Subject: cargo lander for the Moon

We integrate lunar missions and have a customer with instruments for one mid-latitude site. We need an uncrewed robotic lander, two a year. It stands there as the instruments' platform and power supply.

It carries 100 kg outside: one 75 kg package on the front, with M8 fixings, and 25 kg of boxes with M6 holes on a 100 mm grid. Instruments and lander share a 28 V supply. We need 180 W with the sun ahead and 10 to 70 degrees high.

Our carrier releases it in lunar orbit, from where it needs 2,300 m/s. Later flights need 2,800 m/s. The tanks must have room for that now; launch strength can be re-rated then. Thrust must reach 3 kN and come down to 1.3 kN. It touches down at 1 m/s and must stand on a 10 degree slope.

The launcher's separation ring has 60 M10 screws on a 1,194 mm circle and a 1,156 mm spigot. Launch gives 6 g along the axis and 2 g across it, fuelled. Nothing may fire before separation. Standing on its feet, the lander must stay within 3.3 m across and 3.75 m high. Dry mass without payload should be 675 kg, and any supports for ground work 30 kg in all.

The pad supplies liquid oxygen, liquid methane and helium at 350 bar, so please use those.

We aim at 6 million euros of hardware per lander. We understand that you have machining, sheet, tube and welding shops, furnaces, composites, printing and plastics, with outside suppliers for castings, forgings, electronics and coatings.

---

**What the flight asks**

With the dry mass asked for, lander, payload and helium come to about 790 kg. I size the landing for 900 kg, to leave room for growth. At an estimated 312 s, 2,300 m/s takes 900 × (e^(2300/3061) − 1) = 1,010 kg of propellant.

I load 845 kg of oxygen and 313 kg of methane. At 1,140 and 422 kg/m³ both fill 0.74 m³, so equal tanks suit a mixture ratio of 2.7. The lander starts at 2,060 kg, which weighs 2,060 × 1.62 = 3.3 kN on the Moon. That sets the full thrust.

Launch cases are 2,060 × 6 × 9.81 = 121 kN along the axis and 40 kN across it. The touchdown case is ½ × 900 × 1² = 450 J, plus the weight's work.

**Layout choices**

| Choice | Taken | Rejected, and why |
|---|---|---|
| Feed | Helium pressure, 10 bar | Pumps allow thinner tanks, but two cryogenic pumps would have to be developed for two landers a year |
| Tanks | Two alike, stacked, flat domes | Spheres with room for 2,800 m/s make the lander about 3.8 m high; four slim tanks need eight domes |
| Feet | Six | Four in the same circle cut the tipping arm by 18% (cos 45° / cos 30°) |
| Landing | Crushing cores | Springs return 450 J, enough to bounce 0.31 m |
| Steering | Tilting engine | Off-centre payload gives 3.3 kN × 16 mm = 53 N m; the upright 10 N jets give at most 4 × 10 N × 0.86 m = 34 |
| Shell | 4 mm aluminium with windows | Carbon sandwich is lighter, but needs moulds and bonded inserts |

**From the tanks down to the launcher**

Each tank holds 1.07 m³. At the relief valve's 12 bar the barrel sees 1.2 × 676 / 8 = 101 MPa, against 170 at an aged seam. Six titanium blades carry each tank and bend inward as it shrinks in the cold. With the oxygen tank at about 975 kg, each lug takes up to 16 kN. Its 16 mm screw shoulder carries that at 80 MPa.

Twelve gussets bring the body's load in to the launch ring. With the centre of mass 1.1 m above the ring, the worst one takes 10 kN from the axial load and 10 from the side load. Its weakest section, at a dowel seat, reaches about 145 MPa of 240.

The shell is 1,600 mm across. Its windows open nearly half of three panels, and ribs stiffen the lower bars.

**An engine that survives its own heat**

At 6.7 bar a 58 mm throat gives 3.3 kN with a thrust coefficient of 1.86. The remaining 3.3 bar covers valves, hoses, cooling and injector. Methane should take up some 230 kW over 0.085 m² of wall, or 2.7 MW/m². Across a 2 mm wall that is 14 K in copper and about 300 K in stainless. The liner is therefore copper, with 96 sawn channels, inside a stainless jacket that bears the pressure. A sixth of the methane cools the double-skinned bell.

**Steering and throttling**

| Axis | Needs | Has |
|---|---|---|
| Gimbal, two axes, ±12.5° | About 30 N m: 20 to reach 20°/s in 0.05 s, 5 for bearings, 5 for weight under thrust; hoses to be measured | 890 N × 0.1 m = 89 N m; 35 mm/s gives 20°/s |
| Gimbal held at launch | 23 kg × 2 g × 0.25 m = 113 N m | Brake: 1,500 N × 0.1 m = 150 N m |
| Throttle, two balls | About 0.6 N m at the seat, plus seals | 3 N m, 90° in 0.25 s |

Lined spherical bearings carry the gimbal. The ring sees 53 MPa at its bearing seats under full thrust. The thrust plate passes the force through eight tubes to the launch ring. A phenolic stand-off keeps the valves' cold from their motors.

**Feet that give once**

Each foot has a 2 kN honeycomb core with 65 mm of crush, after 5 mm on a spring that works the touchdown switch. Six hold 6 × 2,000 × 0.065 = 780 J. Without friction under the feet, a level landing uses about 42 mm. Full stroke lowers the body 70 × cos 38° = 55 mm, and the bell starts 98 mm up.

The ties load the upper rod ends across their shanks: 1.5 kN × 36 mm gives 540 MPa without friction, so these are 17-4 PH.

**Making two a year**

No piece gets a die for forming metal. Laser, lathe, mill and spinning mandrels do the work.

| Pieces | Material | Process and what it asks |
|---|---|---|
| Side panels | 5052 | Laser flat, then roll; edges broken by hand |
| Decks | 5052 | Laser; threads tapped afterwards |
| Rings | 6061 | Roll from angle or channel; mill the launcher's face after welding |
| Gussets | 6061 | Laser; dowel seats reamed at assembly |
| Domes | 6061 | Spin in T4 in one stage, then age the welded tank |
| Tank blades | Titanium grade 2 | Laser; flat blades with welded toes |
| Tank insulation | Foam | Mould the caps, bend the sheets hot |
| Liner | Copper | Turn, then saw; channels must run out on the saw's arc |
| Injector, throat shells | 316 | Turn and mill; close braze gaps |
| Bell skins | 304 | Spin |
| Thrust plate, gimbal, leg nodes | 6061 | Mill from plate or bar |
| Struts and foot yokes | 7075 | Saw tube; mill yokes; glue and pin |
| Valve bodies, bonnets | 316, phosphor bronze | Mill; turn |
| Pads, dish | 5052 | Spin |
| Ground stands | S355 | Saw, laser, weld |

Actuators, gear motors, shut-off valves, helium vessels, cells, batteries, sensors and radio are bought.

**Power, lines and the safe state**

Two 150 W strips stand 34° to each side of the front, and a 240 W panel slopes on the roof. That asks the cells for 16% of the sunlight, which good silicon gives. Two 750 Wh batteries feed the bus. Harnesses follow the deck, an upright rail and an upper tray. Braided hoses cross the gimbal in half circles of at least 160 mm radius, which full swing tightens to 130, and the leads have slack loops.

Engine and jets get their current through two relays in series, each with a separation switch of its own. With a single switch and relay, one fault could let the engine fire near people once the arming plug is in. Without the plug, both relays stay open. Lifted off its stands, the lander has both switches out, so the plug goes in only once the launcher presses them. Main valves close by spring.

**Building and servicing**

1. Weld and age the thrust frame, then mill its launcher face.
2. Fit valves, engine and gimbal, then the deck with its electronics.
3. Fit the welded ring frame; ream and dowel it with deck and gussets.
4. Lower in the oxygen tank, helium bottles and methane tank.
5. Close panels and roof, add the legs, and set the lander on its stands.
6. Hang the outside vessel, shelf and solar strips, and lay the harnesses.

Pipe unions let a tank come out again. A screwed cartridge gives access to each core.

**Check against the order**

| Target | Verdict |
|---|---|
| Payload 100 kg, M8 and M6 | Met: four M8 in front, each with 75 × 6 × 9.81 / 4 = 1.1 kN at launch, and twelve M6 on a 100 mm grid; its offset costs about 1° of gimbal |
| 2,300 m/s; room for 2,800 | Room met: 3,110 with tanks 95% full. The 1,158 kg loaded gives 2,530, but three days' flight may boil off only 1,158 − 1,010 = 148 kg, or 2 kg/h, against 34 on the pad: missed until foil blankets on both tanks prove this in vacuum. The twelve blades alone let in some 90 W, which boils off about 1 kg/h, and the downcomer leaves only 1.5 mm beside the foam. So the blankets' layers and room, and the heat through the blades, must be worked out first. Specific impulse to be tested |
| 3 kN, down to 1.3 kN | 3.3 kN calculated. At 1.3 kN the oxygen jets keep about 0.2 bar of drop against 2.6 in the chamber, under 10% where 15 to 20 is usual, so the flame may pulse: the injector must be reworked for low flow. Both to be tested in a hot firing |
| 6 g and 2 g | Gussets reach 145 of 240 MPa, tank screws 80. Buckling of the tank blades, shell, posts and vessel frames isn't shown: to be worked out, then tested |
| Launcher ring | Screws and spigot met: 60 M10 on 1,194 mm, bore 1,156. The ring stays on the lander and covers both separation switches, so it needs an opening at each, through which the launcher presses them; otherwise they stay pressed and the engine can't start. Question to the buyer: can the carrier's ring have these two openings? |
| 3.3 m across, 3.75 m high | Met: 2.95 and 3.40 m |
| Dry mass 675 kg | Missed: estimated 783 kg, to be weighed. With payload and helium that uses up the 900 kg of the landing case. Tanks, shell and decks must lose 108 kg, and what blankets and stronger legs add, as far as their loads allow. Question to the buyer: can the carrier take what remains? |
| Supports 30 kg | Estimated 27 kg, to be weighed |
| 1 m/s touchdown | Energy met by calculation on level ground, with 42 of 65 mm. Strength missed: soil friction of 0.5 raises each foot's load from 2.5 to 4.2 kN and the rod ends' bending about 2.7 times, to some 1,450 MPa, more than they bear. The legs must be worked out with friction; drop test to come |
| 10° slope | Met standing: pads tilt 12°, and the weight shifts 1.9 × tan 10° = 0.33 m of the 1.20 to the feet's edge. Landing on it missed: speed and weight bring 450 + 80 J, and tipping onto the slope from a foot 1.39 m off the axis brings 900 × 1.62 × 1.39 × sin 10° = 350 more. Three cores hold 390 of these 880. Cores of 5 kN would hold 975, but would put 540 × 5 / 2 = 1,350 MPa on the upper rod ends, more than 17-4 PH bears; the legs must be worked out for that force, then the landing tested |
| 180 W, 28 V | Met by calculation: the cells' ratings give 308 W at 10° and 317 W at 70°. At some 90 °C silicon loses a quarter, which leaves 308 × 0.75 = 231 W, with room for the regulator and for hotter cells; strips of 100 W and a roof of 160 W would leave 154. Losses from heat and in the regulator to be measured |
| Nothing fires before separation | Met, even with one faulty switch or relay: the other pair still cuts engine and jets. Each pair is tested alone before fuelling, and the arming plug stays out until the lander is on the launcher |
| Pad fluids | Met: a fill coupling for each, helium's for 350 bar; estimated boil-off 25 kg/h of oxygen and 9 of methane, topped up until launch |
| Two a year | No metal-forming dies needed; shop hours and delivery times not shown, to be planned |
| 6 million euros | Not costed, which must be done before release; pressure feed, aluminium shell and one dome shape serve it |

The weak spots come from my choices and stay open. Aluminium and thick tanks cost the mass target. The pads are small, so on soft soil or stones the bell can touch: full stroke leaves it 98 − 55 = 43 mm. Wider pads and longer legs must be worked out. Three cores alone hold only 390 J, which matters if one side lands first. The cores serve one landing. Liner and bell temperatures rest on simple sums; the heat along the walls must be calculated before the firing. On later, heavier flights the engine cannot hold the full lander's weight at first, so their descent must be planned for 3.3 kN.

The model below doesn't have the blankets, the reworked injector, the stronger cores and legs, the wider pads or the savings in mass yet. Next:

1. Work out blankets, injector, cores, legs and pads, and build them in: no release before that.
2. Settle the mass: release waits for the buyer's answer.
3. Settle the openings in the launcher's ring: release waits for that answer too.

design.py (build123d, millimetres) builds the pieces and their assembly, and ends with product, the parts list, where each made piece names the folder of its shop programs. Its other words: bodies: what moves as one, the first standing still; joins: how the copies of a body hold; joints: a tree, each at 0 in the pose drawn; flexible: thin and springy; stops: copies that meet at the end of a range; loops: pins that close a linkage; springs: their two ends; cables: drawn only; order: each copy with the way it comes from, and how far; show: about six seconds of the product at work; yearly: how many are made in a year; spec: the ratings, loads, sizes and flows of such a product; drives: what moves each axis; tools: tool points with their payload; balances: it walks, flies, swims or balances; tolerances: datums, sizes and fits that matter, by piece. Part 1 of 5:

FILE: design.py
from collections import defaultdict, namedtuple
from contextlib import contextmanager
from functools import cache
from math import asin, atan2, cos, degrees, hypot, radians, sin, sqrt, tan

from build123d import *

# A bearing is an angle about z from +x; the front of the lander lies at 270.
# It is sized for a launch of 6 g along its axis and 2 g across it with full tanks, and for a touchdown of 900 kg at 1 m/s.
# Domes and rings of 6061 are formed in T4 and never annealed. Their weldments are aged to T6, 8 hours at 175 C: 240 MPa, and 170 at the seams.
# Every screw goes in with thread locker. Cut edges that no program or tumbler breaks are broken 0.2 to 0.5 by hand, before any coat.

SHELL_R, SKIN_T = 800, 4
SHELL_BOTTOM, SHELL_TOP = 780, 3270
SKIN_R = SHELL_R - SKIN_T
EDGE_BREAK, THIN_BREAK = 0.3, 0.2  # on cut edges that a hand meets; the second on sheet under 2 thick
FRONT, BACK = 270, 112.5
PANELS = {"front": 292.5, "right": 22.5, "back": BACK, "left": 202.5}  # the back one carries equipment
PANEL_SPAN = 89.9
BAYS = 8  # each has an A window in its middle and a V window at its sides, above and below the waist
WAIST_Z = 2025
A_WINDOW = dict(near=160, far=965, near_half=165, far_half=62, near_r=40, far_r=55)
V_WINDOW = dict(near=190, far=985, near_half=68, far_half=165, near_r=62, far_r=35)
HATCH_W, HATCH_PITCH, HATCH_CORNER, HATCH_Z = 250, 300, 50, ((1190, 1960), (2490, 2910))  # openings of the back panel
COVER_SPAN, COVER_Z, COVER_T, COVER_EDGE = 66, (1145, 2005), 1, 20  # the gold sheet under the helium vessel
COVER_RIB_T, COVER_RIB_H, COVER_RIB_L, COVER_RIB_TURN, COVER_RIB_Z, COVER_RIB_LEAN = 2, 14, 420, 22, 1335, 38  # a V on its lower half
LATTICE_RIB_T, LATTICE_RIB_H, LATTICE_RIB_L = 8, 14, 840  # inside each lower bar
LATTICE_RIB_Z, LATTICE_RIB_OFF, LATTICE_RIB_LEAN = 1435, 153, 7  # its middle, from that of the A window

# Frame
STOREY = 1185
RING_Z = [890 + STOREY * k for k in range(3)]
RING_IN, RING_H, RING_T = 725, 50, 12
SKIN_SCREW_DROP, SKIN_SCREW_STEP = 31, 15
POST_W, POST_WALL, POST_CORNER, POST_R = 40, 3, 4, 760
POST_L = STOREY - RING_T
DECK_IN, DECK_OUT, DECK_T, DECK_SCREW_R = 385, 776, 6, 755
DECK_Z = RING_Z[0] - RING_T
DECK_SCREWS = range(15, 360, 30)
ROOF_R, ROOF_T = 795, 2
LAUNCH_IN, LAUNCH_OUT, LAUNCH_WEB, LAUNCH_FLANGE, LAUNCH_FOOT = 575, 609, 10, 10, 16
LAUNCH_BOLT_R, LAUNCH_BOLTS = 597, range(0, 360, 6)  # 60 x M10 on a circle of 1194, for the upper ring of the launcher's separation system
LAUNCH_PILOT_D, LAUNCH_PILOT_H = 1156, 8  # that ring's spigot stands in it, and takes the shear; face and pilot are cut last, flat to 0.1
LAUNCH_H = DECK_Z - DECK_T - SHELL_BOTTOM
GUSSET_T, GUSSET_TIP = 20, 34
DOWEL_D, DECK_DOWEL_R, RING_DOWEL_R = 10, (640, 672), 738  # reamed together, they pass 17 kN of shear from each gusset to deck and base ring
SWITCH_BEARINGS = (33, 27)  # to each side of a ground stand's screw, whose cap presses both separation switches
UMBILICAL_R, UMBILICAL_BEARING = 690, 100  # under the deck
HOIST_HOLE = 32  # in the roof, for an M12 eye bolt over each post
PAYLOAD_TURN = 7.5  # the front payload face: M8 in the base and waist rings, to each side of the front

# Cable ways
RAIL_BEARING, RAIL_W, RAIL_T, RAIL_HOLE_PITCH = 90, 100, 3, 150
TRAY_IN, TRAY_OUT, TRAY_T, TRAY_Z, TRAY_SCREW_R = 622, 712, 2, 3041, 703
HANGER_T, HANGER_H, HANGER_IN = 10, 50, 640
TIE_HOLE, TIE_HOLE_STEP = 6, 15  # the harnesses are laced to deck and rail through these, and round the tray; the lacing is left out

TANK_R, TANK_T = 680, 8
TANK_Z = [1365 + STOREY * k for k in range(2)]  # lower edge of each barrel
BARREL_H = 240
FOAM_T, FOAM_HOLE, FOAM_SPAN, FOAM_WINDOW = 15, 280, 59.9, 114  # the holes leave the valves and the lugs free
DOME_ARCS = [(150, 2), (1280, 6), (1205, 10), (1100, 14), (965, 19), (810, 24), (665, 30), (520, 37), (400, 45), (310, 54), (245, 64), (205, 76), (180, 90)]  # close to a 2:1 ellipse
DOME_SKIRT = 25
BOSS_FLATS, BOSS_H, BOSS_SPIGOT, BOSS_RISE, BOSS_BORE = 80, 50, 60, 12, 36
BOSS_PORT_DROP = 32  # leaves a spanner room beside the dome
BAFFLE_IN, BAFFLE_T, BAFFLE_Z = 570, 2, (60, 180)
VANE_W, VANE_H, VANE_T = 120, 70, 3
LUG_D, LUG_PAD, LUG_L, LUG_Z = 36, 110, 40, 62
BIPOD_T, BIPOD_SPREAD, BIPOD_LEG = 12, 130, 44
BIPOD_R, BIPOD_H = TANK_R + LUG_L, TANK_Z[0] + LUG_Z - RING_Z[0]
TOE_L, TOE_W, TOE_T, TOE_HEEL, TOE_SCREW_X = 62, 60, 12, 4, 25
FEED_BEARINGS, PRESSURANT_BEARING = (225, 135), 128  # oxygen, methane and helium
PIPE_D, PIPE_WALL, PIPE_BEND, PIPE_LOOP = 19, 2, 38, 300
FILL_BEARINGS = (105, 46)  # oxygen on the back panel and methane on the right one, each far from the other's vents
FILL_KEYS = {"oxygen": (16, 2), "methane": (22, 3)}  # nose and lugs: neither ground hose fits the other coupling
VENTS = {"oxygen": ((170, 166), 2001), "methane": ((50, 54), 3186)}  # bearings of the relief's and the vent's outlet, and their height
MAIN_VALVE_D, MAIN_VALVE_L = 44, 90
RISER_R, UNION_Z, UNION_STOP = 706, 1082, 4
FITTING_STOP, FITTING_H, UNION_NUT_H = 8, 26, 14

LEGS = range(0, 360, 60)
NODES = range(30, 360, 60)
FOOT_R, FOOT_Z = 1385, 48
NODE_Z, NODE_OUT, NODE_HALF = 880, 36, 22  # the two pins of a node
NODE_W, NODE_CLEVIS_W, NODE_FLANGE, NODE_UP, NODE_DOWN, NODE_SCREW_Y = 116, 76, 10, 55, 40, 48
STRUT_D, STRUT_BORE, TIE_D, TIE_BORE = 40, 30, 30, 22
TIE_Z = 475
EYE_W, EAR_T = 16, 14  # an M12 rod end to ISO 12240-4 in its clevis
JAM_AT, PLUG_AT, TUBE_AT, PLUG_PIN_AT, PLUG_END = 30, 36, 54, 78, 94  # along a strut from the centre of its rod end
COLLAR_D, COLLAR_H, COLLAR_PIN = 52, 36, 42
TIE_BLADE_T, TIE_BLADE_L = EYE_W - 0.15, 24
YOKE_T, YOKE_NOSE, YOKE_ARM = 52, 98, 25
SOCKET_FLOOR, SOCKET_PIN, SOCKET_MOUTH = 125, 146, 166
GLUE_GAP = 0.4  # on the diameter, so that tube as drawn goes in
LEAD_D, LEAD_TIES = 3, (280, 440, 760)  # the touchdown switch's lead along a strut
LEAD_OFF = (STRUT_D + LEAD_D) / 2
CRUSH, FREE_TRAVEL = 70, 5  # stroke, of which the first part only works the touchdown switch
PLUNGER_D, HEAD_D, HEAD_AT, HEAD_H, KEY_AT = 25, 30, 139, 52, 125
CORE_D, CORE_L, FOOT_SPRING = 27, 90, (14, 19.5, 9)
CARTRIDGE_THREAD, CARTRIDGE_D = 36, 40
PAD_T, PAD_DRAIN, PAD_FLAT, PAD_COURSE = 4, 4, 56, [(10, 35), (32, None)]
HUB_RIB, HUB_RIB_R, HUB_RIB_H, HUB_SCREW_R = 10, 54, 10, 44
HUB_L, HUB_GAP, HUB_EAR, HUB_THROAT, PAD_SWING = 28, 24, 16, 22, 12

PIVOT_Z, GIMBAL_SWING = 805, 12.5
BELL_T, BELL_FLAT, BELL_HOLE = 1.5, 62, 58
BELL_COURSE = [(5, 59), (790, 64), (820, 69), (850, 74), (870, 86)]
BELL_GAP, BELL_JACKET_T, BELL_JACKET_HOLE, BELL_WIRE, BELL_WIRES = 1.2, 0.8, 67, 0.6, range(0, 360, 30)
CHAMBER_D, CHAMBER_WALL, CHAMBER_BORE, CHAMBER_END = 144, 1.5, 116, -327
THROAT_D, THROAT_Z, THROAT_BEND, SHOULDER_BEND, CONVERGENT, DIVERGENT = 58, -283, 25, 15, 40, 35  # radii of the bends, and half angles
HOT_WALL, CHANNEL_W, BARREL_CHANNEL, THROAT_CHANNEL = 2, 1, 7, 4  # the last two are depths
CHANNEL_GROUPS, CHANNEL_OFFSETS = 32, (-2, 0, 2)  # 96 channels, sawn in parallel threes
SAW_R, SAW_STOP_Z = 20, -301  # the channels run out on the saw's arc
SLEEVE_T, THROAT_SHELL_T, LAP = 1, 2, 6
MANIFOLD_D, MANIFOLD_FLOOR, DUMP_R = 148, 3, 65.5
ENGINE_BOLT_R, ENGINE_BOLTS = 54, [22.5 + 60 * k for k in range(6)]
INJECTOR_T, FACE_T, HEAD_T, PILOT = 30, 8, 20, 2
GROOVES, GAS_WAY_H, ISLAND_D, PLENUM_H = {"oxygen": (15, 30), "methane": (38, 49)}, 8, 18, 11  # radii of the injector's ring channels
INLETS = {"oxygen": (25, 338), "methane": (58, 292.5)}  # radius and bearing
TAPS = {"chamber": (34, 55), "oxygen": (25, 215), "methane gas": (54, 172.5)}  # the transducers' radius and bearing
ELEMENTS, DUMP_JET = range(0, 360, 10), 1.2
ORIFICES = {"oxygen": (1.4, 31, 25, 0), "methane": (3.1, 43, -8, 0), "film": (1.2, 51, 35, 5)}  # bore, radius in the face, outward lean and turn
FACE_VEES, VEE_DEEP, VEE_ANGLE = (32, 52), 1.5, 120  # radii of two ring grooves, whose inner flanks meet the oxygen and film jets within 5 degrees of square
ENGINE_NECK = 24  # brings the hexagons of elbows and igniter above the engine plate
PLATE_R, PLATE_FLAT, PLATE_T = 104, 103, 24
HEAD_TOP = PILOT - PLATE_T / 2
INJECTOR_TOP = HEAD_TOP - HEAD_T
INJECTOR_FACE = INJECTOR_TOP - INJECTOR_T
GIMBAL_IN, GIMBAL_OUT, GIMBAL_FLAT, GIMBAL_H = 106, 128, 127, 30
PIVOT_GAP, RACE_AT, RACE_D, RACE_W, BALL_W, PIVOT_L = 3, 8.5, 22, 7, 10, 20  # GE 12 bearing to ISO 12240-1
PIVOT_SUNK, PIVOT_THREAD_L = 10, 10  # a pivot's shoulder stands in a bored seat, which takes its bending
PILLOW_T, PILLOW_R, PILLOW_W, PILLOW_FOOT = 22, 18, 76, 12
LEVER, FORK_R, FORK_GAP, FORK_EAR, FORK_NOSE, FORK_THROAT = 100, 72, 18, 12, 12, 18
ACTUATORS, ACTUATOR_N = {"pitch": 90, "yaw": 0}, 890  # bearings, and force
ANCHOR_R, SWIVEL_H, SWIVEL_BASE, ACTUATOR_STROKE = 295, 35, 14.9, 24
JOURNAL_D, JOURNAL_L = 12, 16
THRUST_FLAT, THRUST_OPENING, THRUST_T, THRUST_WEB = 320, 134, 25, 5
THRUST_Z = PIVOT_Z - 20
THRUST_STRUT_D, THRUST_STRUT_WALL, THRUST_STRUT_Z = 20, 3, 845
SPOKES = [22.5 + 45 * k for k in range(8)]
SHIELD_IN, SHIELD_OUT, SHIELD_T, SHIELD_GAP, SHIELD_SCREW_R = 110, 400, 0.8, 10, 308
PEDESTAL_H = PIVOT_Z + LEVER - SWIVEL_H - THRUST_Z

# Throttle valves, about the ball's centre: inlet up, stem along x, outlet along y
VALVE_R, VALVE_W, VALVE_CORNER, VALVE_UP, VALVE_DOWN, OUTLET_DROP = 310, 48, 2, 48, 42, 26
BALL_D, BALL_BORE, STEM_D, TRUNNION_D, CAVITY_D, CAVITY_HALF = 24, 12, 12, 8, 25, 13
SEAT_D, SEAT_TOP, BONNET_D, BONNET_L, BONNET_SCREW_R = 20, 19, 60, 24, 25
STEM_END, TONGUE_W, TONGUE_L, TONGUE_SLOT = 43, 4, 7, 4.1
STAND_OFF_L, EXTENSION_D, VALVE_SPACER = 50, 8, (6.4, 12, 10)  # they keep the cold from the motor and the thrust plate
MOTOR_PILOT, MOTOR_FLANGE, MOTOR_L = 22, 5, 116
STOP_DROP, STOP_REACH, STOP_PIN_D, STOP_PIN_L = 16, 14.5, 3, 20

# Solar panels
STRIPS = (FRONT + 34, FRONT - 34)
STRIP_R, STRIP_W, STRIP_L, STRIP_Z, SUBSTRATE_T = 884, 365, 2334, 2057, 3
STRIP_SADDLE_Z, STRIP_SCREW_Y, STRIP_FOOT, SADDLE_T = (960, 2120, 3170), 176, 7, 15
STRIP_RAIL_W, STRIP_RAIL_H, STRIP_RAIL_L = 12, 30, STRIP_L - 10  # two behind each strip raise its first mode to 55 Hz
STRIP_LEAD_Z = 1150
CELL, CELL_PITCH, CELL_CORNER, CELL_T = 159, 165, 14, 1
BUSBARS, BUSBAR_W, BUSBAR_T, RIBBON = (-52, 0, 52), 2, 0.2, 10
TOP_W, TOP_CORNER, TOP_SLOPE, TOP_RISE = 1200, 170, 5.5, 80  # roof panel
TOP_SEAM = 14  # parts the outer rows of its cells from the middle field
RIB_T, RIB_Y, RIB_TAIL = 10, 400, 22  # three ribs carry it out to the top ring
RIB_HALF, RIB_SCREWS = {"side": 640, "middle": 745}, {"side": 585, "middle": 710}  # half a rib's length, and its last screw
ROOF_VENT, ROOF_VENT_D = (380, -200), 120

# Gas jets and antennas
JETS, JET_R, JET_Z = (26, 154, 206, 334), 955, 3095
JET_BLOCK, JET_VALVE_L, JET_NOZZLE_L = 50, 58, 56
JET_CANT = 35  # the level nozzles point outward, so that their plumes pass the dish
STALK_D, STALK_FOOT, JET_THREAD = 26, 56, 12
STALK_SPIGOT, STALK_SPIGOT_L, STALK_PIN_R = 14, 12, 10
DISCS, DISC_D, DISC_Z = (FRONT, 90), 190, 3170
HELICES, HELIX_Z = (30, 150), 1930
DISH_BEARING, DISH_R, DISH_Z, DISH_DIP, DISH_T = 4, 975, 3040, 12, 3
DISH_HOLE, DISH_FLAT, DISH_COURSE = 4.5, 26, [(165, 13), (180, 26), (200, 38), (220, 49), (4, None)]
ARM_T, ARM_Z = 15, 3110

# Back: helium vessel and equipment, with x outward and y across
BACK_HALF, BACK_X, BACK_FEET = 450, 850, (-28, -8, 8, 28)
VESSEL_D, VESSEL_X, VESSEL_Z, VESSEL_BOSS = 520, 1110, 1960, 30
VESSEL_SADDLE_Z, FRAME_T, FRAME_BAR, FRAME_SCREWS = (1120, 2240), 10, 44, (770, 825)
BRACE_T, BRACE_BEND, BRACE_SLOPE, BRACE_LIP, BRACE_DROP = 8, 12, 45, 35, 10  # its flange reaches so far over and under its screws
BRACE_WEB, BRACE_REACH, BRACE_TIP, BRACE_SWEEP = 90, 320, 22, 225  # from the bend, it follows the vessel's dome 10 away
SHELF_W, SHELF_H, SHELF_T, SHELF_Z = 860, 600, 8, 2700
SHELF_SADDLE_Z, SHELF_SCREWS = (2425, 2975), (-410, -140, 140, 410)
POD_HALF, POD_H, POD_DEEP, POD_DIP, POD_CHEEK, POD_FACE_T = 95, 170, 220, 30, 10, 6
ENTRY_Z, LOW_ENTRY_Z, TRUNK_BEARINGS = 3045, 945, (73, 75, 77)
TRUNK_OFF, TIE_MOUNT_Z = 30, (1250, 1600, 1950, 2300, 2650)
GROMMET_HOLE, SPLIT_GROMMET_HOLE = 13, 17  # the larger lets a plug through
SKIN_SOCKETS = {"arming": 81, "switch-on": 84, "back payload": 140, "front payload": 285}
INSTRUMENT_R, INSTRUMENT_BEARINGS = 672, (0, 120)

# Two helium bottles lie between the tanks, across from the vessel, and balance it
BOTTLES, BOTTLE_R = {0: 0, 240: 180}, 495  # bearing, and the turn that brings its port toward the cable rail
BOTTLE_D, BOTTLE_HALF, BOTTLE_EYE, BOTTLE_TONGUE, BOTTLE_ARM_T = 330, 395, 425, 28, 10
BOTTLE_SLEEVE, BOTTLE_WASHER = (8.4, 13, BOTTLE_TONGUE + 0.2), (8.4, 24, 2)  # the screw at the far end clamps only these
BOTTLE_FLOAT = (-1, 4)  # how far that end can slide; filling makes the bottle 2.4 longer

# Electronics housings and their boards
BOX_L, BOX_W, BOX_H, BOX_WALL, BOX_FLOOR, LID_T = 236, 130, 44, 6, 4, 2
EAR_L, EAR_H = 14, 5
BOARD_L, BOARD_W, BOARD_T, BOARD_Z = 210, 100, 1.6, 9
BOARD_SCREWS = [(x, y) for x in (-95, 0, 95) for y in (-42, 42)]
PORT_X, PORT_Z, HEADER_Y = [26 * (k - 3.5) for k in range(8)], 30, 26
BRIDGES = [(PORT_X[k] - 6, 12) for k in (2, 3, 4, 6)]  # the four motor bridges of the engine board, each behind its port
THERMAL_PAD_L, THERMAL_PAD_W, THERMAL_PAD_T = 24, 18, 6  # under each, between the rows of leads; the board squeezes it onto the floor
LAMPS, LAMP_SLOT = {"ON": (-55, -32), "ARMED": (79, -36), "+5V": (-63, -32), "+3V3": (-69, -32)}, (26, 12)  # one lamp a rail
SOCKET_OUT, PLUG_L, COUPLING = 3, 40, 14
CONTACTS = {"Power": "4 contacts of 13 A", "Drive": "10 contacts of 7.5 A", "Signal": "13 contacts of 5 A"}  # three inserts in one shell
# Insert and key of each port. No plug fits another port of its housing; leads of more than a contact's current are doubled.
KEYS = {"Power board": ["Power A", "Power B", "Power C", "Signal A", "Signal B", "Power D", "Drive A", "Drive B"],
        "Engine board": ["Drive B", "Signal C", "Drive C", "Drive D", "Drive E", "Signal D", "Drive F", "Signal E"],
        "Flight board": ["Drive A", "Signal C", "Signal A", "Signal B", "Signal D", "Signal E", "Signal F", "Drive C"]}
SKIN_KEYS = {"jets": "Signal A", "arming": "Signal B", "switch-on": "Signal C", "back payload": "Drive A", "front payload": "Drive A"}
UNITS = {"Battery": (230, 160, 110, 2), "Inertial unit": (90, 90, 80, 2), "Sensor junction": (240, 50, 34, 11), "Solar regulator": (160, 110, 50, 4),
         "Radio": (150, 130, 50, 6), "Helium regulator": (190, 120, 44, 9), "Star tracker": (70, 70, 70, 2)}  # length, width, height, ports

# Ground stands, which come off before launch
STANDS = {270: -35, 30: 0, 150: 35}  # bearing, and the turn of the tripod
STAND_R, STAND_REACH = 680, 420
STAND_HUB, STAND_HUB_H, STAND_HUB_Z = 46, 70, 275
STAND_LEG_D, STAND_LEG_WALL, STAND_COLUMN_D, STAND_COLUMN_WALL, STAND_NECK_Z = 25, 5, 32, 4, 540
STAND_TOE_T, STAND_HEAD_T, STAND_CAP_T = 4, 10, 6

X, Y, Z = Vector(1, 0, 0), Vector(0, 1, 0), Vector(0, 0, 1)
UP = (Align.CENTER, Align.CENTER, Align.MIN)
PITCH = {3: 0.5, 4: 0.7, 5: 0.8, 6: 1, 8: 1.25, 10: 1.5, 12: 1.75, 16: 2}


# ---------------------------------------------------------------- places

def polar(radius, bearing, z=0):
    return Vector(radius * cos(radians(bearing)), radius * sin(radians(bearing)), z)


def facing(bearing):
    return Rot(0, 0, bearing)


def frame(origin, z, x=None):
    return Location(Plane(origin=origin, x_dir=x, z_dir=z))


def point(place, *xyz):
    return (place * Pos(*xyz)).position


def heading(place, *xyz):
    return point(place, *xyz) - place.position


FLIP = Rot(180, 0, 0)


# ---------------------------------------------------------------- holes

# kind: drill, ream, tap, sink (countersunk), pocket (flat-bottomed) or bore (flat-bottomed and to size)
Opening = namedtuple("Opening", "kind at along d depth blind pitch")


def hole(kind, at, along, d, depth, blind=False, pitch=None):
    return Opening(kind, Vector(at), Vector(along).normalized(), d, depth, blind, pitch or (PITCH[d] if kind == "tap" else 0))


def tapped(at, along, d, depth, pitch=None):
    """A blind thread."""
    return hole("tap", at, along, d, depth, True, pitch)


def drilled_depth(h):
    """How far the drill's full diameter goes."""
    return h.depth + (3 * h.pitch if h.blind else 0)


@cache
def hole_shape(kind, d, depth, blind, pitch):
    r, core, lead = d / 2, (d - pitch) / 2, 0.5
    mouth = {"ream": [(r + lead, -lead), (r + lead, 0), (r, lead)], "bore": [(r + lead, -lead), (r + lead, 0), (r, lead)],
             "sink": [(r + depth * 0.57, -lead), (r + depth * 0.57, 0), (r, depth * 0.57)]}.get(kind, [(r, -lead)])
    if kind in ("pocket", "bore"):
        end = [(r, depth), (0, depth)]
    elif blind:
        full = depth + 3 * pitch
        end = [(r, depth), *([(core, depth), (core, full)] if pitch else []), (0, full + 0.6 * core)]
    else:
        end = [(r, depth + lead), (0, depth + lead)]
    return Solid.revolve(Face(Wire.make_polygon([(x, 0, z) for x, z in [(0, -lead), *mouth, *end]])), 360, Axis.Z)


def cutters(holes):
    return [frame(h.at, h.along) * hole_shape(h.kind, h.d, h.depth, h.blind, h.pitch) for h in holes]


def moved(place, holes):
    return [h._replace(at=point(place, h.at), along=heading(place, h.along)) for h in holes]


def threads_for(place, holes, d, depth, blind=False):
    """The tapped holes under the clearance holes of a piece that lies at place."""
    return [hole("tap", h.at + h.along * h.depth, h.along, d, depth, blind) for h in moved(place, holes)]


def clearances_for(place, holes, d, depth):
    """The clearance holes over the tapped holes of a piece that lies at place."""
    return [hole("drill", h.at - h.along * depth, h.along, d, depth) for h in moved(place, holes)]


def seats(places, holes, grip=0):
    """Where a screw stands in each hole of each copy, with grip between its head and the hole's mouth."""
    return [place * frame(h.at - h.along * grip, -h.along) for place in places for h in holes]


# ---------------------------------------------------------------- round outlines

def half_section(outline):
    """The face of a turned outline of (radius, z); a third number is the radius of the arc that leads to that point."""
    with BuildSketch(Plane.XZ) as section:
        with BuildLine():
            for start, end in zip(outline, [*outline[1:], outline[0]]):
                if len(end) == 3:
                    RadiusArc(start[:2], end[:2], end[2])
                else:
                    Line(start[:2], end)
        make_face()
    return section.sketch


def turned(outside, inside=None, holes=()):
    """A piece turned about z. Both outlines run from low z to high z."""
    with BuildPart() as piece:
        revolve(half_section([*outside, *(inside or [(0, outside[0][1]), (0, outside[-1][1])])[::-1]]), Axis.Z)
        if holes:
            add(cutters(holes), mode=Mode.SUBTRACT)
    return piece.part


def meridian(flat, course, wall=0, steps=1):
    """The line of a spun shell from the edge of its flat, wall outside the mandrel. course: (radius, slope reached) or (length, None)."""
    r, z, slope, line = flat, 0, 0, [(flat, -wall)]
    for size, reached in course:
        if reached is None:
            r, z = r + size * cos(slope), z + size * sin(slope)
            line.append((r + wall * sin(slope), z - wall * cos(slope)))
            continue
        cr, cz, turn = r - size * sin(slope), z + size * cos(slope), radians(reached) - slope
        line += [(cr + (size + wall) * sin(slope + turn * k / steps), cz - (size + wall) * cos(slope + turn * k / steps)) for k in range(1, steps + 1)]
        slope += turn
        r, z = cr + size * sin(slope), cz - size * cos(slope)
    return line


def spun(hole_r, flat, course, wall, holes=(), rim_break=0):
    """A shell that opens toward +z, with the inside of its flat at z = 0."""
    with BuildPart() as shell:
        with BuildSketch(Plane.XZ) as section:
            with BuildLine():
                for out in (0, wall):
                    line = meridian(flat, course, out)
                    Line((hole_r, -out), line[0])
                    for start, end, (size, reached) in zip(line, line[1:], course):
                        if reached is None:
                            Line(start, end)
                        else:
                            RadiusArc(start, end, -(size + out))
                Line((hole_r, 0), (hole_r, -wall))
                rim = Line(meridian(flat, course)[-1], meridian(flat, course, wall)[-1])
            make_face()
            if rim_break:
                chamfer(section.vertices().sort_by_distance(rim @ 0.5)[:2], rim_break)
        revolve(axis=Axis.Z)
        if holes:
            add(cutters(holes), mode=Mode.SUBTRACT)
    return shell.part


@cache
def make_sleeve(bore, d, length):
    """A spacer, bush or washer."""
    with BuildPart() as sleeve:
        with BuildSketch():
            Circle(d / 2)
            Circle(bore / 2, mode=Mode.SUBTRACT)
        extrude(amount=length)
    return sleeve.part


def tube(d, wall, length, mitres=(0, 0), holes=()):
    """A sawn tube along z; a mitre's cut rises toward +x."""
    with BuildPart() as piece:
        with BuildSketch(Plane.XY.offset(-d)):
            Circle(d / 2)
            Circle(d / 2 - wall, mode=Mode.SUBTRACT)
        extrude(amount=length + 2 * d)
        split(bisect_by=Plane((0, 0, 0), z_dir=(-tan(radians(mitres[0])), 0, 1)), keep=Keep.TOP)
        split(bisect_by=Plane((0, 0, length), z_dir=(-tan(radians(mitres[1])), 0, 1)), keep=Keep.BOTTOM)
        if holes:
            add(cutters(holes), mode=Mode.SUBTRACT)
    return piece.part


# ---------------------------------------------------------------- standard parts

CAP_HEADS = {3: (5.5, 2.5), 4: (7, 3), 5: (8.5, 4), 6: (10, 5), 8: (13, 6), 10: (16, 8), 12: (18, 10), 16: (24, 14)}  # head and key
BUTTON_HEADS = {3: (5.7, 1.65, 2), 5: (9.5, 2.75, 3), 6: (10.5, 3.3, 4)}  # head, its height and key
SHOULDERS = {8: (6, 11, 13, 5.5, 4), 12: (10, 16, 18, 8, 6), 16: (12, 18, 24, 11, 8)}  # thread, its length, head, its height and key
THIN_NUTS = {6: (10, 3), 8: (13, 4), 12: (18, 6), 16: (19, 3.5)}
ROD_ENDS = {8: (12, 9, 24, 15.9, 42, 25), 12: (16, 12, 32, 22.2, 54, 33)}  # ball width, eye width, eye, ball, length and thread


def socket_screw(d, length, head, key, key_depth):
    with BuildPart() as screw:
        revolve(half_section([(0, -length), (0.4 * d, -length), (d / 2, 0.1 * d - length), *head, (0, head[-1][1])]), Axis.Z)
        with BuildSketch(Plane.XY.offset(head[-1][1])):
            RegularPolygon(key / 2, 6, major_radius=False)
        extrude(amount=-key_depth, mode=Mode.SUBTRACT)
    return screw.part


@cache
def make_cap_screw(d, length):
    head, key = CAP_HEADS[d]
    return socket_screw(d, length, [(d / 2, 0), (head / 2, 0), (head / 2, 0.9 * d), (head / 2 - 0.1 * d, d)], key, 0.55 * d)


@cache
def make_button_screw(d, length):
    head, high, key = BUTTON_HEADS[d]
    return socket_screw(d, length, [(d / 2, 0), (head / 2, 0), (head / 2, 0.15 * high), (0.43 * head, 0.5 * high), (0.62 * key, high)], key, 0.6 * high)


@cache
def make_sunk_screw(d, length):
    return socket_screw(d, length, [(d / 2, -0.62 * d), (1.12 * d, 0)], 0.62 * d, 0.4 * d)


@cache
def make_set_screw(d, length):
    return socket_screw(d, length, [(d / 2, 0)], d / 2, 0.6 * d)


@cache
def make_shoulder_screw(d, length, own_thread=None):
    """The shoulder stands on z = 0. own_thread: its size and length, if not the standard's."""
    (thread, thread_l), (head, high, key) = own_thread or SHOULDERS[d][:2], SHOULDERS[d][2:]
    shank = d / 2 - 0.015
    return socket_screw(thread, thread_l, [(thread / 2, 0), (shank, 0), (shank, length), (head / 2, length), (head / 2, length + high - 0.6), (head / 2 - 0.6, length + high)], key, 0.6 * high)


@cache
def make_thin_nut(d):
    flats, high = THIN_NUTS[d]
    with BuildPart() as nut:
        with BuildSketch():
            RegularPolygon(flats / 2, 6, major_radius=False)
            Circle(d / 2, mode=Mode.SUBTRACT)
        extrude(amount=high)
    return nut.part


@cache
def make_spring_pin(d, length):
    with BuildPart() as pin:
        with BuildSketch():
            Circle(d / 2)
            Circle(0.3 * d, mode=Mode.SUBTRACT)
            Rectangle(0.5, d, align=(Align.CENTER, Align.MAX), mode=Mode.SUBTRACT)
        extrude(amount=length / 2, both=True)
    return pin.part


@cache
def make_dowel(d, length):
    return turned([(d / 2 - 1, 0), (d / 2, 1), (d / 2, length - 1), (d / 2 - 1, length)])


@cache
def make_ball(bore, ball, width):
    """The ball of a spherical bearing, with its bore along y."""
    with BuildPart() as piece:
        Sphere(ball / 2, rotation=(90, 0, 0))
        Box(ball + 1, width, ball + 1, mode=Mode.INTERSECT)
        Cylinder(bore / 2, width, rotation=(90, 0, 0), mode=Mode.SUBTRACT)
    return piece.part


@cache
def make_rod_end(d, with_ball=False):
    """Bore along y, stud toward -z. Where it hardly swings, eye and ball are drawn as one"""
    ball_w, eye_w, eye, ball, length, thread_l = ROD_ENDS[d]
    with BuildPart() as piece:
        Cylinder(eye / 2, eye_w, rotation=(90, 0, 0))
        fillet(piece.edges().filter_by(GeomType.CIRCLE), 0.15 * eye_w)
        revolve(half_section([(0, -length), (0.4 * d, -length), (d / 2, 0.1 * d - length), (d / 2, thread_l - length), (0.48 * eye_w, -0.4 * eye), (0, -0.4 * eye)]), Axis.Z)
        if with_ball:
            add(make_ball(d, ball, ball_w))
            Cylinder(d / 2, ball_w, rotation=(90, 0, 0), mode=Mode.SUBTRACT)
        else:
            Sphere(ball / 2 + 0.03, rotation=(90, 0, 0), mode=Mode.SUBTRACT)
    return piece.part


@cache
def make_bearing_race():
    with BuildPart() as race:
        Cylinder(RACE_D / 2, RACE_W, rotation=(90, 0, 0))
        Sphere(9.03, rotation=(90, 0, 0), mode=Mode.SUBTRACT)
    return race.part


def fitting(thread, stud, flats, high, top, bore=0, neck=0):
    """A bought part that screws in from z = 0, with a hexagon on a neck."""
    with BuildPart() as piece:
        Cylinder(thread / 2, stud, align=(Align.CENTER, Align.CENTER, Align.MAX))
        if neck:
            Cylinder(flats / 2 - 0.2, neck, align=UP)
        with BuildSketch(Plane.XY.offset(neck)):
            RegularPolygon(flats / 2, 6, major_radius=False)
        extrude(amount=high)
        if top:
            revolve(half_section([(0, neck + high), *top, (0, top[-1][1])]), Axis.Z)
        if bore:
            Cylinder(bore / 2, 400, mode=Mode.SUBTRACT)
    return piece.part


# ---------------------------------------------------------------- legs

FOOT = Vector(FOOT_R, 0, FOOT_Z)
NODE_PIN = point(facing(NODES[0]), SHELL_R + NODE_OUT, -NODE_HALF, NODE_Z)
LEG_AXIS = (Vector(NODE_PIN.X, 0, NODE_PIN.Z) - FOOT).normalized()
STRUT_SPAN = (NODE_PIN - FOOT).length
STRUT_L = STRUT_SPAN - TUBE_AT - SOCKET_FLOOR
SPLAY = degrees(asin(NODE_PIN.Y / STRUT_SPAN))
LEAN = atan2(polar(FOOT_R, NODES[0]).X - SHELL_R - NODE_OUT, NODE_Z - FOOT_Z)  # of an A-frame's plane
DOWN_SLOPE, OFF_SLOPE = Vector(sin(LEAN), 0, -cos(LEAN)), Vector(cos(LEAN), 0, sin(LEAN))
YOKE = frame(FOOT, LEG_AXIS, Y)
SIDES = (1, -1)


def strut_frame(side):
    """From the first foot's ball along one of its struts."""
    return YOKE * Rot(0, side * SPLAY, 0)


def eye_frame(side):
    along, normal = heading(strut_frame(side), Z), heading(facing(side * NODES[0]), OFF_SLOPE)
    return frame(FOOT + along * STRUT_SPAN, along, normal.cross(along))


def collar_frame(side):
    along, normal = heading(strut_frame(side), Z), heading(facing(side * NODES[0]), OFF_SLOPE)
    inward = normal.cross(along) * side
    inward *= 1 if inward.dot(heading(facing(side * NODES[0]), Y)) * side > 0 else -1
    return frame(FOOT + along * ((TIE_Z - FOOT_Z) / along.Z), inward.cross(normal), inward)


TIE_PIN = point(facing(-NODES[0]) * collar_frame(1), COLLAR_PIN, 0, 0)
TIE = frame(TIE_PIN, Y, OFF_SLOPE.cross(Y))
TIE_SPAN = -2 * TIE_PIN.Y
TIE_L = TIE_SPAN - 2 * TUBE_AT


def cross_pin(z, width):
    return hole("drill", (0, width / 2, z), -Y, 4, width)


def clevis_holes(centre, normal, pin, gap, ear, far, blind=False):
    """A reamed ear and a tapped one, for a shoulder screw that comes from the side of normal."""
    centre, normal = Vector(centre), Vector(normal)
    return [hole("ream", centre + normal * (gap / 2 + ear), -normal, pin, ear), hole("tap", centre - normal * (gap / 2), -normal, SHOULDERS[pin][0], far, blind)]


def on_slope(down, off):
    place = DOWN_SLOPE * down + OFF_SLOPE * off
    return NODE_OUT + place.X, place.Z


NODE_PIN_HOLES = [h for side in SIDES for h in clevis_holes((NODE_OUT, side * NODE_HALF, 0), OFF_SLOPE, 12, EYE_W, EAR_T, 18, True)]
NODE_SCREW_HOLES = [hole("drill", (NODE_FLANGE, side * NODE_SCREW_Y, RING_Z[0] - SKIN_SCREW_DROP - NODE_Z), -X, 9, NODE_FLANGE + 2) for side in SIDES]


@cache
def make_leg_node():
    """Its back lies on the shell at x = 0."""
    half, outer = EYE_W / 2, EYE_W / 2 + EAR_T
    with BuildPart() as node:
        with BuildSketch(Plane.XZ) as side:
            Polygon((-5, -NODE_DOWN), (NODE_FLANGE, -NODE_DOWN), on_slope(17, -half), on_slope(17, outer), on_slope(-34, outer), (NODE_FLANGE, NODE_UP), (-5, NODE_UP), align=None)
            fillet([v for v in side.vertices() if v.X > NODE_OUT + 5], 6)
            SlotArc(Edge.make_line(on_slope(-14, 0), on_slope(30, 0)), EYE_W, mode=Mode.SUBTRACT)
        extrude(amount=NODE_CLEVIS_W / 2, both=True)
        with Locations((-5, 0, -NODE_DOWN)):
            Box(NODE_FLANGE + 5, NODE_W, NODE_UP + NODE_DOWN, align=(Align.MIN, Align.CENTER, Align.MIN))
        with Locations((-SHELL_R, 0, 0)):
            Cylinder(SHELL_R, 2 * NODE_W, rotation=(0, 0, 180), mode=Mode.SUBTRACT)
        add(cutters(NODE_PIN_HOLES + NODE_SCREW_HOLES), mode=Mode.SUBTRACT)
    return node.part


COLLAR_AT = (collar_frame(1).position - FOOT).length
STRUT_HOLES = [cross_pin(z - SOCKET_FLOOR, STRUT_D) for z in (SOCKET_PIN, COLLAR_AT, STRUT_SPAN - PLUG_PIN_AT)]
TIE_HOLES = [cross_pin(z, TIE_D) for z in (PLUG_PIN_AT - TUBE_AT, TIE_L - PLUG_PIN_AT + TUBE_AT)]


@cache
def make_leg_strut():
    return tube(STRUT_D, (STRUT_D - STRUT_BORE) / 2, STRUT_L, holes=STRUT_HOLES)


@cache
def make_leg_tie():
    return tube(TIE_D, (TIE_D - TIE_BORE) / 2, TIE_L, holes=TIE_HOLES)


def spigot(bore):
    """The end of a plug, which is glued into a tube."""
    r = (bore - GLUE_GAP) / 2
    return [(r, TUBE_AT), (r, PLUG_END - 1), (r - 1, PLUG_END)]


PLUG_OUTLINE = [(10, PLUG_AT), (STRUT_D / 2, TUBE_AT - 4), (STRUT_D / 2, TUBE_AT), *spigot(STRUT_BORE)]
ROD_END_THREAD = tapped((0, 0, PLUG_AT), Z, 12, 22)
PLUG_PIN_HOLE, TIE_END_PIN_HOLE = (cross_pin(PLUG_PIN_AT, bore) for bore in (STRUT_BORE, TIE_BORE))


@cache
def make_strut_plug():
    return turned(PLUG_OUTLINE, holes=[ROD_END_THREAD, PLUG_PIN_HOLE])


TIE_END_OUTLINE = [(0, -TIE_D / 2), (TIE_D / 2, 0, -TIE_D / 2), (TIE_D / 2, TUBE_AT), *spigot(TIE_BORE)]
TIE_END_EYE = hole("ream", (0, TIE_BLADE_T / 2, 0), -Y, 12, TIE_BLADE_T)


@cache
def make_tie_end():
    """Its blade fills the collar's fork, so that the tie takes bending: on ball joints, the legs could swing in and out by turns."""
    with BuildPart() as end:
        revolve(half_section([*TIE_END_OUTLINE, (0, PLUG_END)]), Axis.Z)
        with Locations(*[(0, side * (TIE_BLADE_T + TIE_D) / 2, TIE_BLADE_L) for side in SIDES]):
            Box(TIE_D, TIE_D, 2 * TIE_D, align=(Align.CENTER, Align.CENTER, Align.MAX), mode=Mode.SUBTRACT)
        add(cutters([TIE_END_EYE, TIE_END_PIN_HOLE]), mode=Mode.SUBTRACT)
    return end.part


COLLAR_BORE = hole("bore", (0, 0, COLLAR_H / 2), -Z, STRUT_D + GLUE_GAP, COLLAR_H + 0.5)
COLLAR_CROSS = heading(collar_frame(1).inverse() * strut_frame(1), Y)  # the strut's pin hole sets the collar's height and turn
COLLAR_HOLES = [*clevis_holes((COLLAR_PIN, 0, 0), Y, 12, EYE_W, EAR_T, EAR_T),
                *[hole("drill", COLLAR_CROSS * side * (COLLAR_D / 2 + 5), COLLAR_CROSS * -side, 4, COLLAR_D / 2) for side in SIDES]]


@cache
def make_tie_collar():
    with BuildPart() as collar:
        with BuildSketch() as plan:
            Circle(COLLAR_D / 2)
            Rectangle(COLLAR_PIN + 13, EYE_W + 2 * EAR_T, align=(Align.MIN, Align.CENTER))
            fillet([v for v in plan.vertices() if 0 < v.X < COLLAR_D / 2], 6)
            chamfer(plan.vertices().group_by(Axis.X)[-1], 2)
            with Locations((COLLAR_PIN - 17.5, 0)):
                RectangleRounded(40, EYE_W, 4.5, align=(Align.MIN, Align.CENTER), mode=Mode.SUBTRACT)
        extrude(amount=COLLAR_H / 2, both=True)
        add(cutters([COLLAR_BORE, *COLLAR_HOLES]), mode=Mode.SUBTRACT)
    return collar.part


def on_arm(along, across):
    return along * sin(radians(SPLAY)) + across * cos(radians(SPLAY)), along * cos(radians(SPLAY)) - across * sin(radians(SPLAY))


YOKE_TOP = on_arm(SOCKET_MOUTH, -YOKE_ARM)[1]
YOKE_SOCKETS = [h for side in SIDES for h in moved(Rot(0, side * SPLAY, 0), [hole("bore", (0, 0, SOCKET_MOUTH), -Z, STRUT_D + GLUE_GAP, SOCKET_MOUTH - SOCKET_FLOOR)])]
YOKE_PINS = [h for side in SIDES for h in moved(Rot(0, side * SPLAY, 0), [cross_pin(SOCKET_PIN, YOKE_T)])]
YOKE_BORES = [hole("pocket", (0, 0, YOKE_TOP), -Z, CARTRIDGE_THREAD - 1.5, YOKE_TOP - HEAD_AT), hole("tap", (0, 0, YOKE_TOP), -Z, CARTRIDGE_THREAD, 18, pitch=1.5),
              hole("ream", (0, 0, HEAD_AT), -Z, PLUNGER_D, HEAD_AT - YOKE_NOSE)]
KEY_HOLE = hole("tap", (0, YOKE_T / 2, KEY_AT), -Y, 6, (YOKE_T - PLUNGER_D) / 2 + 1)
SENSOR_HOLE = hole("tap", (0, -YOKE_T / 2, KEY_AT), Y, 8, (YOKE_T - PLUNGER_D) / 2 + 1, pitch=1)


@cache
def make_foot_yoke():
    """About the foot's ball, with the leg along z."""
    half = [(20, YOKE_NOSE), on_arm(SOCKET_FLOOR - 8, YOKE_ARM), on_arm(SOCKET_MOUTH, YOKE_ARM), on_arm(SOCKET_MOUTH, -YOKE_ARM)]
    with BuildPart() as yoke:
        with BuildSketch(Plane.XZ) as outline:
            Polygon(*half, *[(-x, z) for x, z in half[::-1]], align=None)
            fillet([v for v in outline.vertices() if v.Y < SOCKET_FLOOR], 12)
        extrude(amount=YOKE_T / 2, both=True)
        add(cutters([*YOKE_SOCKETS, *YOKE_PINS, *YOKE_BORES, KEY_HOLE, SENSOR_HOLE]), mode=Mode.SUBTRACT)
    return yoke.part


PLUNGER_R, PLUNGER_HEAD_R = (PLUNGER_D - 0.1) / 2, (HEAD_D - 0.1) / 2
CORE_AT = HEAD_AT + HEAD_H
PLUNGER_OUTLINE = [(PLUNGER_R - 1, PLUG_AT), (PLUNGER_R, PLUG_AT + 1), (PLUNGER_R, HEAD_AT), (PLUNGER_HEAD_R, HEAD_AT), (PLUNGER_HEAD_R, CORE_AT - 0.5), (PLUNGER_HEAD_R - 0.5, CORE_AT)]
KEYWAY_W, KEYWAY_FLOOR, KEYWAY_OVER = 6.2, 10, 2
SENSOR_MARK = hole("pocket", (0, -PLUNGER_D / 2, KEY_AT + 1), Y, 10, 2.5)  # the switch sees metal within the free travel


@cache
def make_plunger():
    """Its shank runs in the yoke and its long head in the cartridge, on a dry film of PTFE."""
    with BuildPart() as plunger:
        add(turned(PLUNGER_OUTLINE, holes=[ROD_END_THREAD, SENSOR_MARK]))
        with BuildSketch(Plane.XZ.offset(-KEYWAY_FLOOR)):
            with Locations((0, KEY_AT - CRUSH / 2)):
                SlotCenterToCenter(CRUSH + 2 * KEYWAY_OVER, KEYWAY_W, rotation=90)
        extrude(amount=-5, mode=Mode.SUBTRACT)
    return plunger.part


CORE_TOP = CORE_AT + CORE_L
CORE_STOP, SPRING_SEAT = CORE_TOP + FREE_TRAVEL, CORE_TOP + FOOT_SPRING[2]
CARTRIDGE_NOSE, CARTRIDGE_END, SPRING_POCKET = CARTRIDGE_THREAD / 2 - 1.1, SPRING_SEAT + 7, FOOT_SPRING[1] + 0.5
CARTRIDGE_OUTSIDE = [(CARTRIDGE_NOSE, HEAD_AT + 1), (CARTRIDGE_NOSE, YOKE_TOP - 16), (CARTRIDGE_THREAD / 2, YOKE_TOP - 15), (CARTRIDGE_THREAD / 2, YOKE_TOP - 3),
                     (CARTRIDGE_NOSE, YOKE_TOP - 3), (CARTRIDGE_NOSE, YOKE_TOP), (CARTRIDGE_D / 2, YOKE_TOP), (CARTRIDGE_D / 2, YOKE_TOP + 4),
                     (CARTRIDGE_THREAD / 2, YOKE_TOP + 8), (CARTRIDGE_THREAD / 2, CARTRIDGE_END - 2), (CARTRIDGE_THREAD / 2 - 2, CARTRIDGE_END)]

CARTRIDGE_INSIDE = [(HEAD_D / 2 + 0.5, HEAD_AT + 1), (HEAD_D / 2, HEAD_AT + 1.5), (HEAD_D / 2, CORE_AT + CRUSH), (CORE_D / 2 + 0.2, CORE_AT + CRUSH), (CORE_D / 2 + 0.2, CORE_STOP),
                    (SPRING_POCKET / 2, CORE_STOP), (SPRING_POCKET / 2, SPRING_SEAT), (2, SPRING_SEAT), (2, CARTRIDGE_END)]  # the step ends the stroke; the small hole vents it
SPANNER_HOLES = [hole("drill", (side * 10, 0, CARTRIDGE_END), -Z, 4, 4, True) for side in SIDES]


@cache
def make_crush_cartridge():
    return turned(CARTRIDGE_OUTSIDE, CARTRIDGE_INSIDE, SPANNER_HOLES)


@cache
def make_crush_core():
    with BuildPart() as core:  # the honeycomb's cells are left out
        Cylinder(CORE_D / 2, CORE_L, align=UP)
    return core.part


PAD_HOLES = [hole("sink", polar(HUB_SCREW_R, b, -PAD_T), Z, 4.4, PAD_T) for b in (0, 120, 240)]
HUB_SCREW_HOLES = threads_for(Pos(), PAD_HOLES, 4, HUB_RIB_H)
HUB_PIN_Z = FOOT_Z - PAD_T
HUB_PIN_HOLES = clevis_holes((0, 0, HUB_PIN_Z), Y, 12, HUB_GAP, HUB_EAR, HUB_EAR)


@cache
def make_footpad():
    return spun(PAD_DRAIN, PAD_FLAT, PAD_COURSE, PAD_T, PAD_HOLES, EDGE_BREAK)


@cache
def make_pad_hub():
    with BuildPart() as hub:
        with BuildSketch() as ribs:
            Circle(33)
            for angle in (0, 60, 120):
                SlotOverall(2 * HUB_RIB_R, HUB_RIB, rotation=angle)
            fillet([v for v in ribs.vertices() if abs(hypot(v.X, v.Y) - 33) < 0.01], 4.5)
        extrude(amount=HUB_RIB_H)
        with BuildSketch(Plane.XZ):
            Rectangle(HUB_L, HUB_PIN_Z, align=(Align.CENTER, Align.MIN))
            with Locations((0, HUB_PIN_Z)):
                Circle(HUB_L / 2)
        extrude(amount=HUB_GAP / 2 + HUB_EAR, both=True)
        with Locations((0, 0, HUB_PIN_Z - HUB_THROAT)):
            Box(HUB_L, HUB_GAP, 40, align=UP, mode=Mode.SUBTRACT)
        add(cutters(HUB_SCREW_HOLES + HUB_PIN_HOLES), mode=Mode.SUBTRACT)
    return hub.part


PAD_SPACER = (12.1, 15.4, (HUB_GAP - EYE_W) / 2 - 0.05)  # bore, outside and length
FORK_SPACER = (8.1, 10.4, (FORK_GAP - ROD_ENDS[8][0]) / 2 - 0.05)
PIVOT_SPACER = (12.1, 16, PIVOT_L - RACE_AT - (RACE_W + BALL_W) / 2 - 0.05)
TOUCHDOWN_L, TOUCHDOWN_STUD = 22, 13


@cache
def make_touchdown_switch():
    return fitting(8, TOUCHDOWN_STUD, 13, 4, [(4, 4), (4, TOUCHDOWN_L - 4), (2.5, TOUCHDOWN_L)])


@cache
def make_cable_tie():
    """Drawn tight round a strut along z, and round the lead that lies toward -y."""
    slant = asin((STRUT_D - LEAD_D) / 2 / LEAD_OFF)
    x, y = cos(slant), -sin(slant)
    with BuildPart() as tie:
        with BuildSketch():
            for grow, mode in ((1.2, Mode.ADD), (0, Mode.SUBTRACT)):
                strut_r, lead_r = STRUT_D / 2 + grow, LEAD_D / 2 + grow
                Circle(strut_r, mode=mode)
                with Locations((0, -LEAD_OFF)):
                    Circle(lead_r, mode=mode)
                Polygon((-strut_r * x, strut_r * y), (-lead_r * x, lead_r * y - LEAD_OFF), (lead_r * x, lead_r * y - LEAD_OFF), (strut_r * x, strut_r * y), align=None, mode=mode)
        extrude(amount=1.8, both=True)
        with Locations((0, STRUT_D / 2 + 0.6, 0)):
            Box(6.4, 4, 6.2, align=(Align.CENTER, Align.MIN, Align.CENTER))
    return tie.part


# ---------------------------------------------------------------- tanks and feed lines

DOME_COURSE = [*DOME_ARCS, (DOME_SKIRT, None)]
DOME_FLAT = TANK_R - TANK_T - meridian(0, DOME_COURSE)[-1][0]
DOME_H = meridian(0, DOME_COURSE)[-1][1]


@cache
def make_tank_dome():
    return spun(BOSS_SPIGOT / 2, DOME_FLAT, DOME_COURSE, TANK_T)


@cache
def make_tank_barrel():
    return make_sleeve(2 * (TANK_R - TANK_T), 2 * TANK_R, BARREL_H)


FOAM_ARCS = [(size + TANK_T, slope) for size, slope in DOME_ARCS]
FOAM_H, FOAM_MID_R = BARREL_H + 2 * DOME_SKIRT, TANK_R + FOAM_T / 2


@cache
def make_dome_insulation():
    with BuildPart() as cap:
        add(spun(BOSS_SPIGOT / 2, DOME_FLAT, FOAM_ARCS, FOAM_T))
        Cone(FOAM_HOLE / 2, FOAM_HOLE / 2 + 2, 4 * FOAM_T, mode=Mode.SUBTRACT)
    return cap.part


def lug_window():
    """In the flat; x runs across from the lug, y is the height."""
    return Pos(0, DOME_SKIRT + LUG_Z) * RectangleRounded(FOAM_WINDOW, FOAM_WINDOW, 50).face()


@cache
def make_barrel_insulation():
    """One of six, with its lug on +x."""
    opening = rolled_cutter(lug_window(), FOAM_MID_R)
    with BuildPart() as panel:
        with BuildSketch(Plane.XZ.rotated((0, 0, -FOAM_SPAN / 2))):
            Polygon((TANK_R, 0), (TANK_R + FOAM_T, 0), (TANK_R + FOAM_T, FOAM_H), (TANK_R, FOAM_H), align=None)
        revolve(axis=Axis.Z, revolution_arc=FOAM_SPAN)
        add(opening, mode=Mode.SUBTRACT)
    return panel.part


BOSS_WALL = (BOSS_FLATS - BOSS_BORE) / 2
BOSS_SUMP = hole("pocket", (0, 0, BOSS_RISE), -Z, BOSS_BORE, BOSS_RISE + BOSS_H - 5)
BOSS_PORTS = [hole("tap", polar(BOSS_FLATS / 2, b, -BOSS_PORT_DROP), polar(-1, b), d, BOSS_WALL + extra, pitch=1.5) for b, d, extra in ((0, 24, 5), (120, 12, 1), (240, 12, 1))]


@cache
def make_tank_boss():
    with BuildPart() as boss:
        with BuildSketch() as plan:
            RegularPolygon(BOSS_FLATS / 2, 6, major_radius=False, rotation=30)
            fillet(plan.vertices(), 8)
        extrude(amount=-BOSS_H)
        Cylinder(BOSS_SPIGOT / 2 - 0.1, BOSS_RISE, align=UP)
        add(cutters([BOSS_SUMP, *BOSS_PORTS]), mode=Mode.SUBTRACT)
    return boss.part


LUG_WRAP = 2.5  # how far its pad reaches round the barrel
LUG_OUTLINE = [(LUG_PAD / 2, -LUG_WRAP), (LUG_PAD / 2, 6), (30, 14), (LUG_D / 2, LUG_L)]
LUG_PIN_D, LUG_PIN_L = 16, 20  # a fitted shoulder takes the tank's 16 kN at 80 MPa, and spares the thread
LUG_SEAT = hole("ream", (0, 0, LUG_L), -Z, LUG_PIN_D, LUG_PIN_L - BIPOD_T + 1, True)
LUG_THREAD = tapped((0, 0, LUG_L - LUG_SEAT.depth), -Z, SHOULDERS[LUG_PIN_D][0], 20)


@cache
def make_tank_lug():
    """Its wide pad spreads the tank's weight into the wall; y lies along the tank's axis."""
    with BuildPart() as lug:
        add(turned(LUG_OUTLINE, holes=[LUG_SEAT, LUG_THREAD]))
        with Locations((0, 0, -TANK_R)):
            Cylinder(TANK_R, 2 * LUG_PAD, rotation=(90, 0, 0), mode=Mode.SUBTRACT)
    return lug.part


@cache
def make_slosh_baffle():
    with BuildPart() as baffle:
        with BuildSketch():
            Circle(TANK_R - TANK_T - 0.1)
            Circle(BAFFLE_IN, mode=Mode.SUBTRACT)
            with PolarLocations(TANK_R - 40, 24):
                Circle(14, mode=Mode.SUBTRACT)
        extrude(amount=BAFFLE_T)
    return baffle.part


@cache
def make_vortex_vane():
    """Two of them, one upside down, make a cross over the outlet."""
    with BuildPart() as vane:
        with BuildSketch():
            RectangleRounded(VANE_W, VANE_H, 8)
            Rectangle(VANE_T + 0.2, VANE_H, align=(Align.CENTER, Align.MIN), mode=Mode.SUBTRACT)
        extrude(amount=VANE_T)
    return vane.part


BLADE = frame((0, 0, 0), X, Y)  # a bipod's blade is drawn across along x and upward along y
BIPOD_EYE = hole("ream", (0, BIPOD_H, BIPOD_T), -Z, LUG_PIN_D, BIPOD_T)
TOES = [Pos(0, side * BIPOD_SPREAD, 0) for side in SIDES]
TOE_HOLE = hole("drill", (TOE_SCREW_X, 0, TOE_T), -Z, 11, TOE_T)
BIPOD_FEET = [h for at in TOES for h in moved(at, [TOE_HOLE])]


@cache
def make_tank_bipod():
    """A blade that stands on two toes, and bends toward the axis as the cold tank shrinks."""
    inner, outer = BIPOD_SPREAD - BIPOD_LEG / 2, BIPOD_SPREAD + BIPOD_LEG / 2
    half = [(0, BIPOD_H - 75), (inner, TOE_T), (outer, TOE_T), (20, BIPOD_H + 24)]
    with BuildPart() as bipod:
        with BuildSketch() as blade:
            Polygon(*half, *[(-x, y) for x, y in half[:0:-1]], align=None)
            fillet([v for v in blade.vertices() if v.Y > BIPOD_H / 2], 8)
        extrude(amount=BIPOD_T)
        add(cutters([BIPOD_EYE]), mode=Mode.SUBTRACT)
    return bipod.part


@cache
def make_bipod_toe():
    with BuildPart() as toe:
        with BuildSketch(), Locations((TOE_L / 2 - TOE_HEEL, 0)):
            RectangleRounded(TOE_L, TOE_W, 4)
        extrude(amount=TOE_T)
        add(cutters([TOE_HOLE]), mode=Mode.SUBTRACT)
    return toe.part


OUTLET_Z = TANK_Z[0] - DOME_H - TANK_T - BOSS_PORT_DROP
VALVE_Z = THRUST_Z + VALVE_SPACER[2] + VALVE_DOWN
INLET_Z = VALVE_Z + VALVE_UP + FITTING_STOP
OUTLET_R = BOSS_FLATS / 2 + MAIN_VALVE_L + FITTING_STOP
# The corners of each pipe, with its valve toward +x. The oxygen pipe makes a loop, which gives as the tank swells and shrinks.
PIPES = {"oxygen": [(0, OUTLET_R, OUTLET_Z), (0, PIPE_LOOP, OUTLET_Z), (VALVE_R, PIPE_LOOP, OUTLET_Z), (VALVE_R, 0, OUTLET_Z), (VALVE_R, 0, INLET_Z)],
         "methane": [(RISER_R, 0, UNION_Z - UNION_STOP / 2), (RISER_R, 0, OUTLET_Z), (VALVE_R, 0, OUTLET_Z), (VALVE_R, 0, INLET_Z)],
         "downcomer": [(OUTLET_R, 0, OUTLET_Z + STOREY), (RISER_R, 0, OUTLET_Z + STOREY), (RISER_R, 0, UNION_Z + UNION_STOP / 2)]}


@cache
def make_pipe(name):
    corners = [Vector(corner) for corner in PIPES[name]]
    ways = [(b - a).normalized() for a, b in zip(corners, corners[1:])]
    with BuildPart() as pipe:
        with BuildLine() as path:
            here = corners[0]
            for corner, into, onward in zip(corners[1:], ways, ways[1:]):
                Line(here, corner - into * PIPE_BEND)
                here = corner + onward * PIPE_BEND
                TangentArc(corner - into * PIPE_BEND, here, tangent=into)
            Line(here, corners[-1])
        with BuildSketch(Plane(corners[0], z_dir=ways[0])):
            Circle(PIPE_D / 2)
            Circle(PIPE_D / 2 - PIPE_WALL, mode=Mode.SUBTRACT)
        sweep(path=path.wire())
    return pipe.part


@cache
def make_tube_fitting():
    """Its ferrules stay on the pipe; the union nut frees the pipe from the body."""
    with BuildPart() as piece:
        add(fitting(24, 13, 30, FITTING_STOP, [(13, FITTING_STOP), (13, FITTING_H)]))
        with BuildSketch(Plane.XY.offset(FITTING_H)):
            RegularPolygon(15, 6, major_radius=False)
        extrude(amount=-UNION_NUT_H)
        add(cutters([hole("pocket", (0, 0, FITTING_H), -Z, PIPE_D, FITTING_H - FITTING_STOP), hole("drill", (0, 0, FITTING_H), -Z, 14, 60)]), mode=Mode.SUBTRACT)
    return piece.part
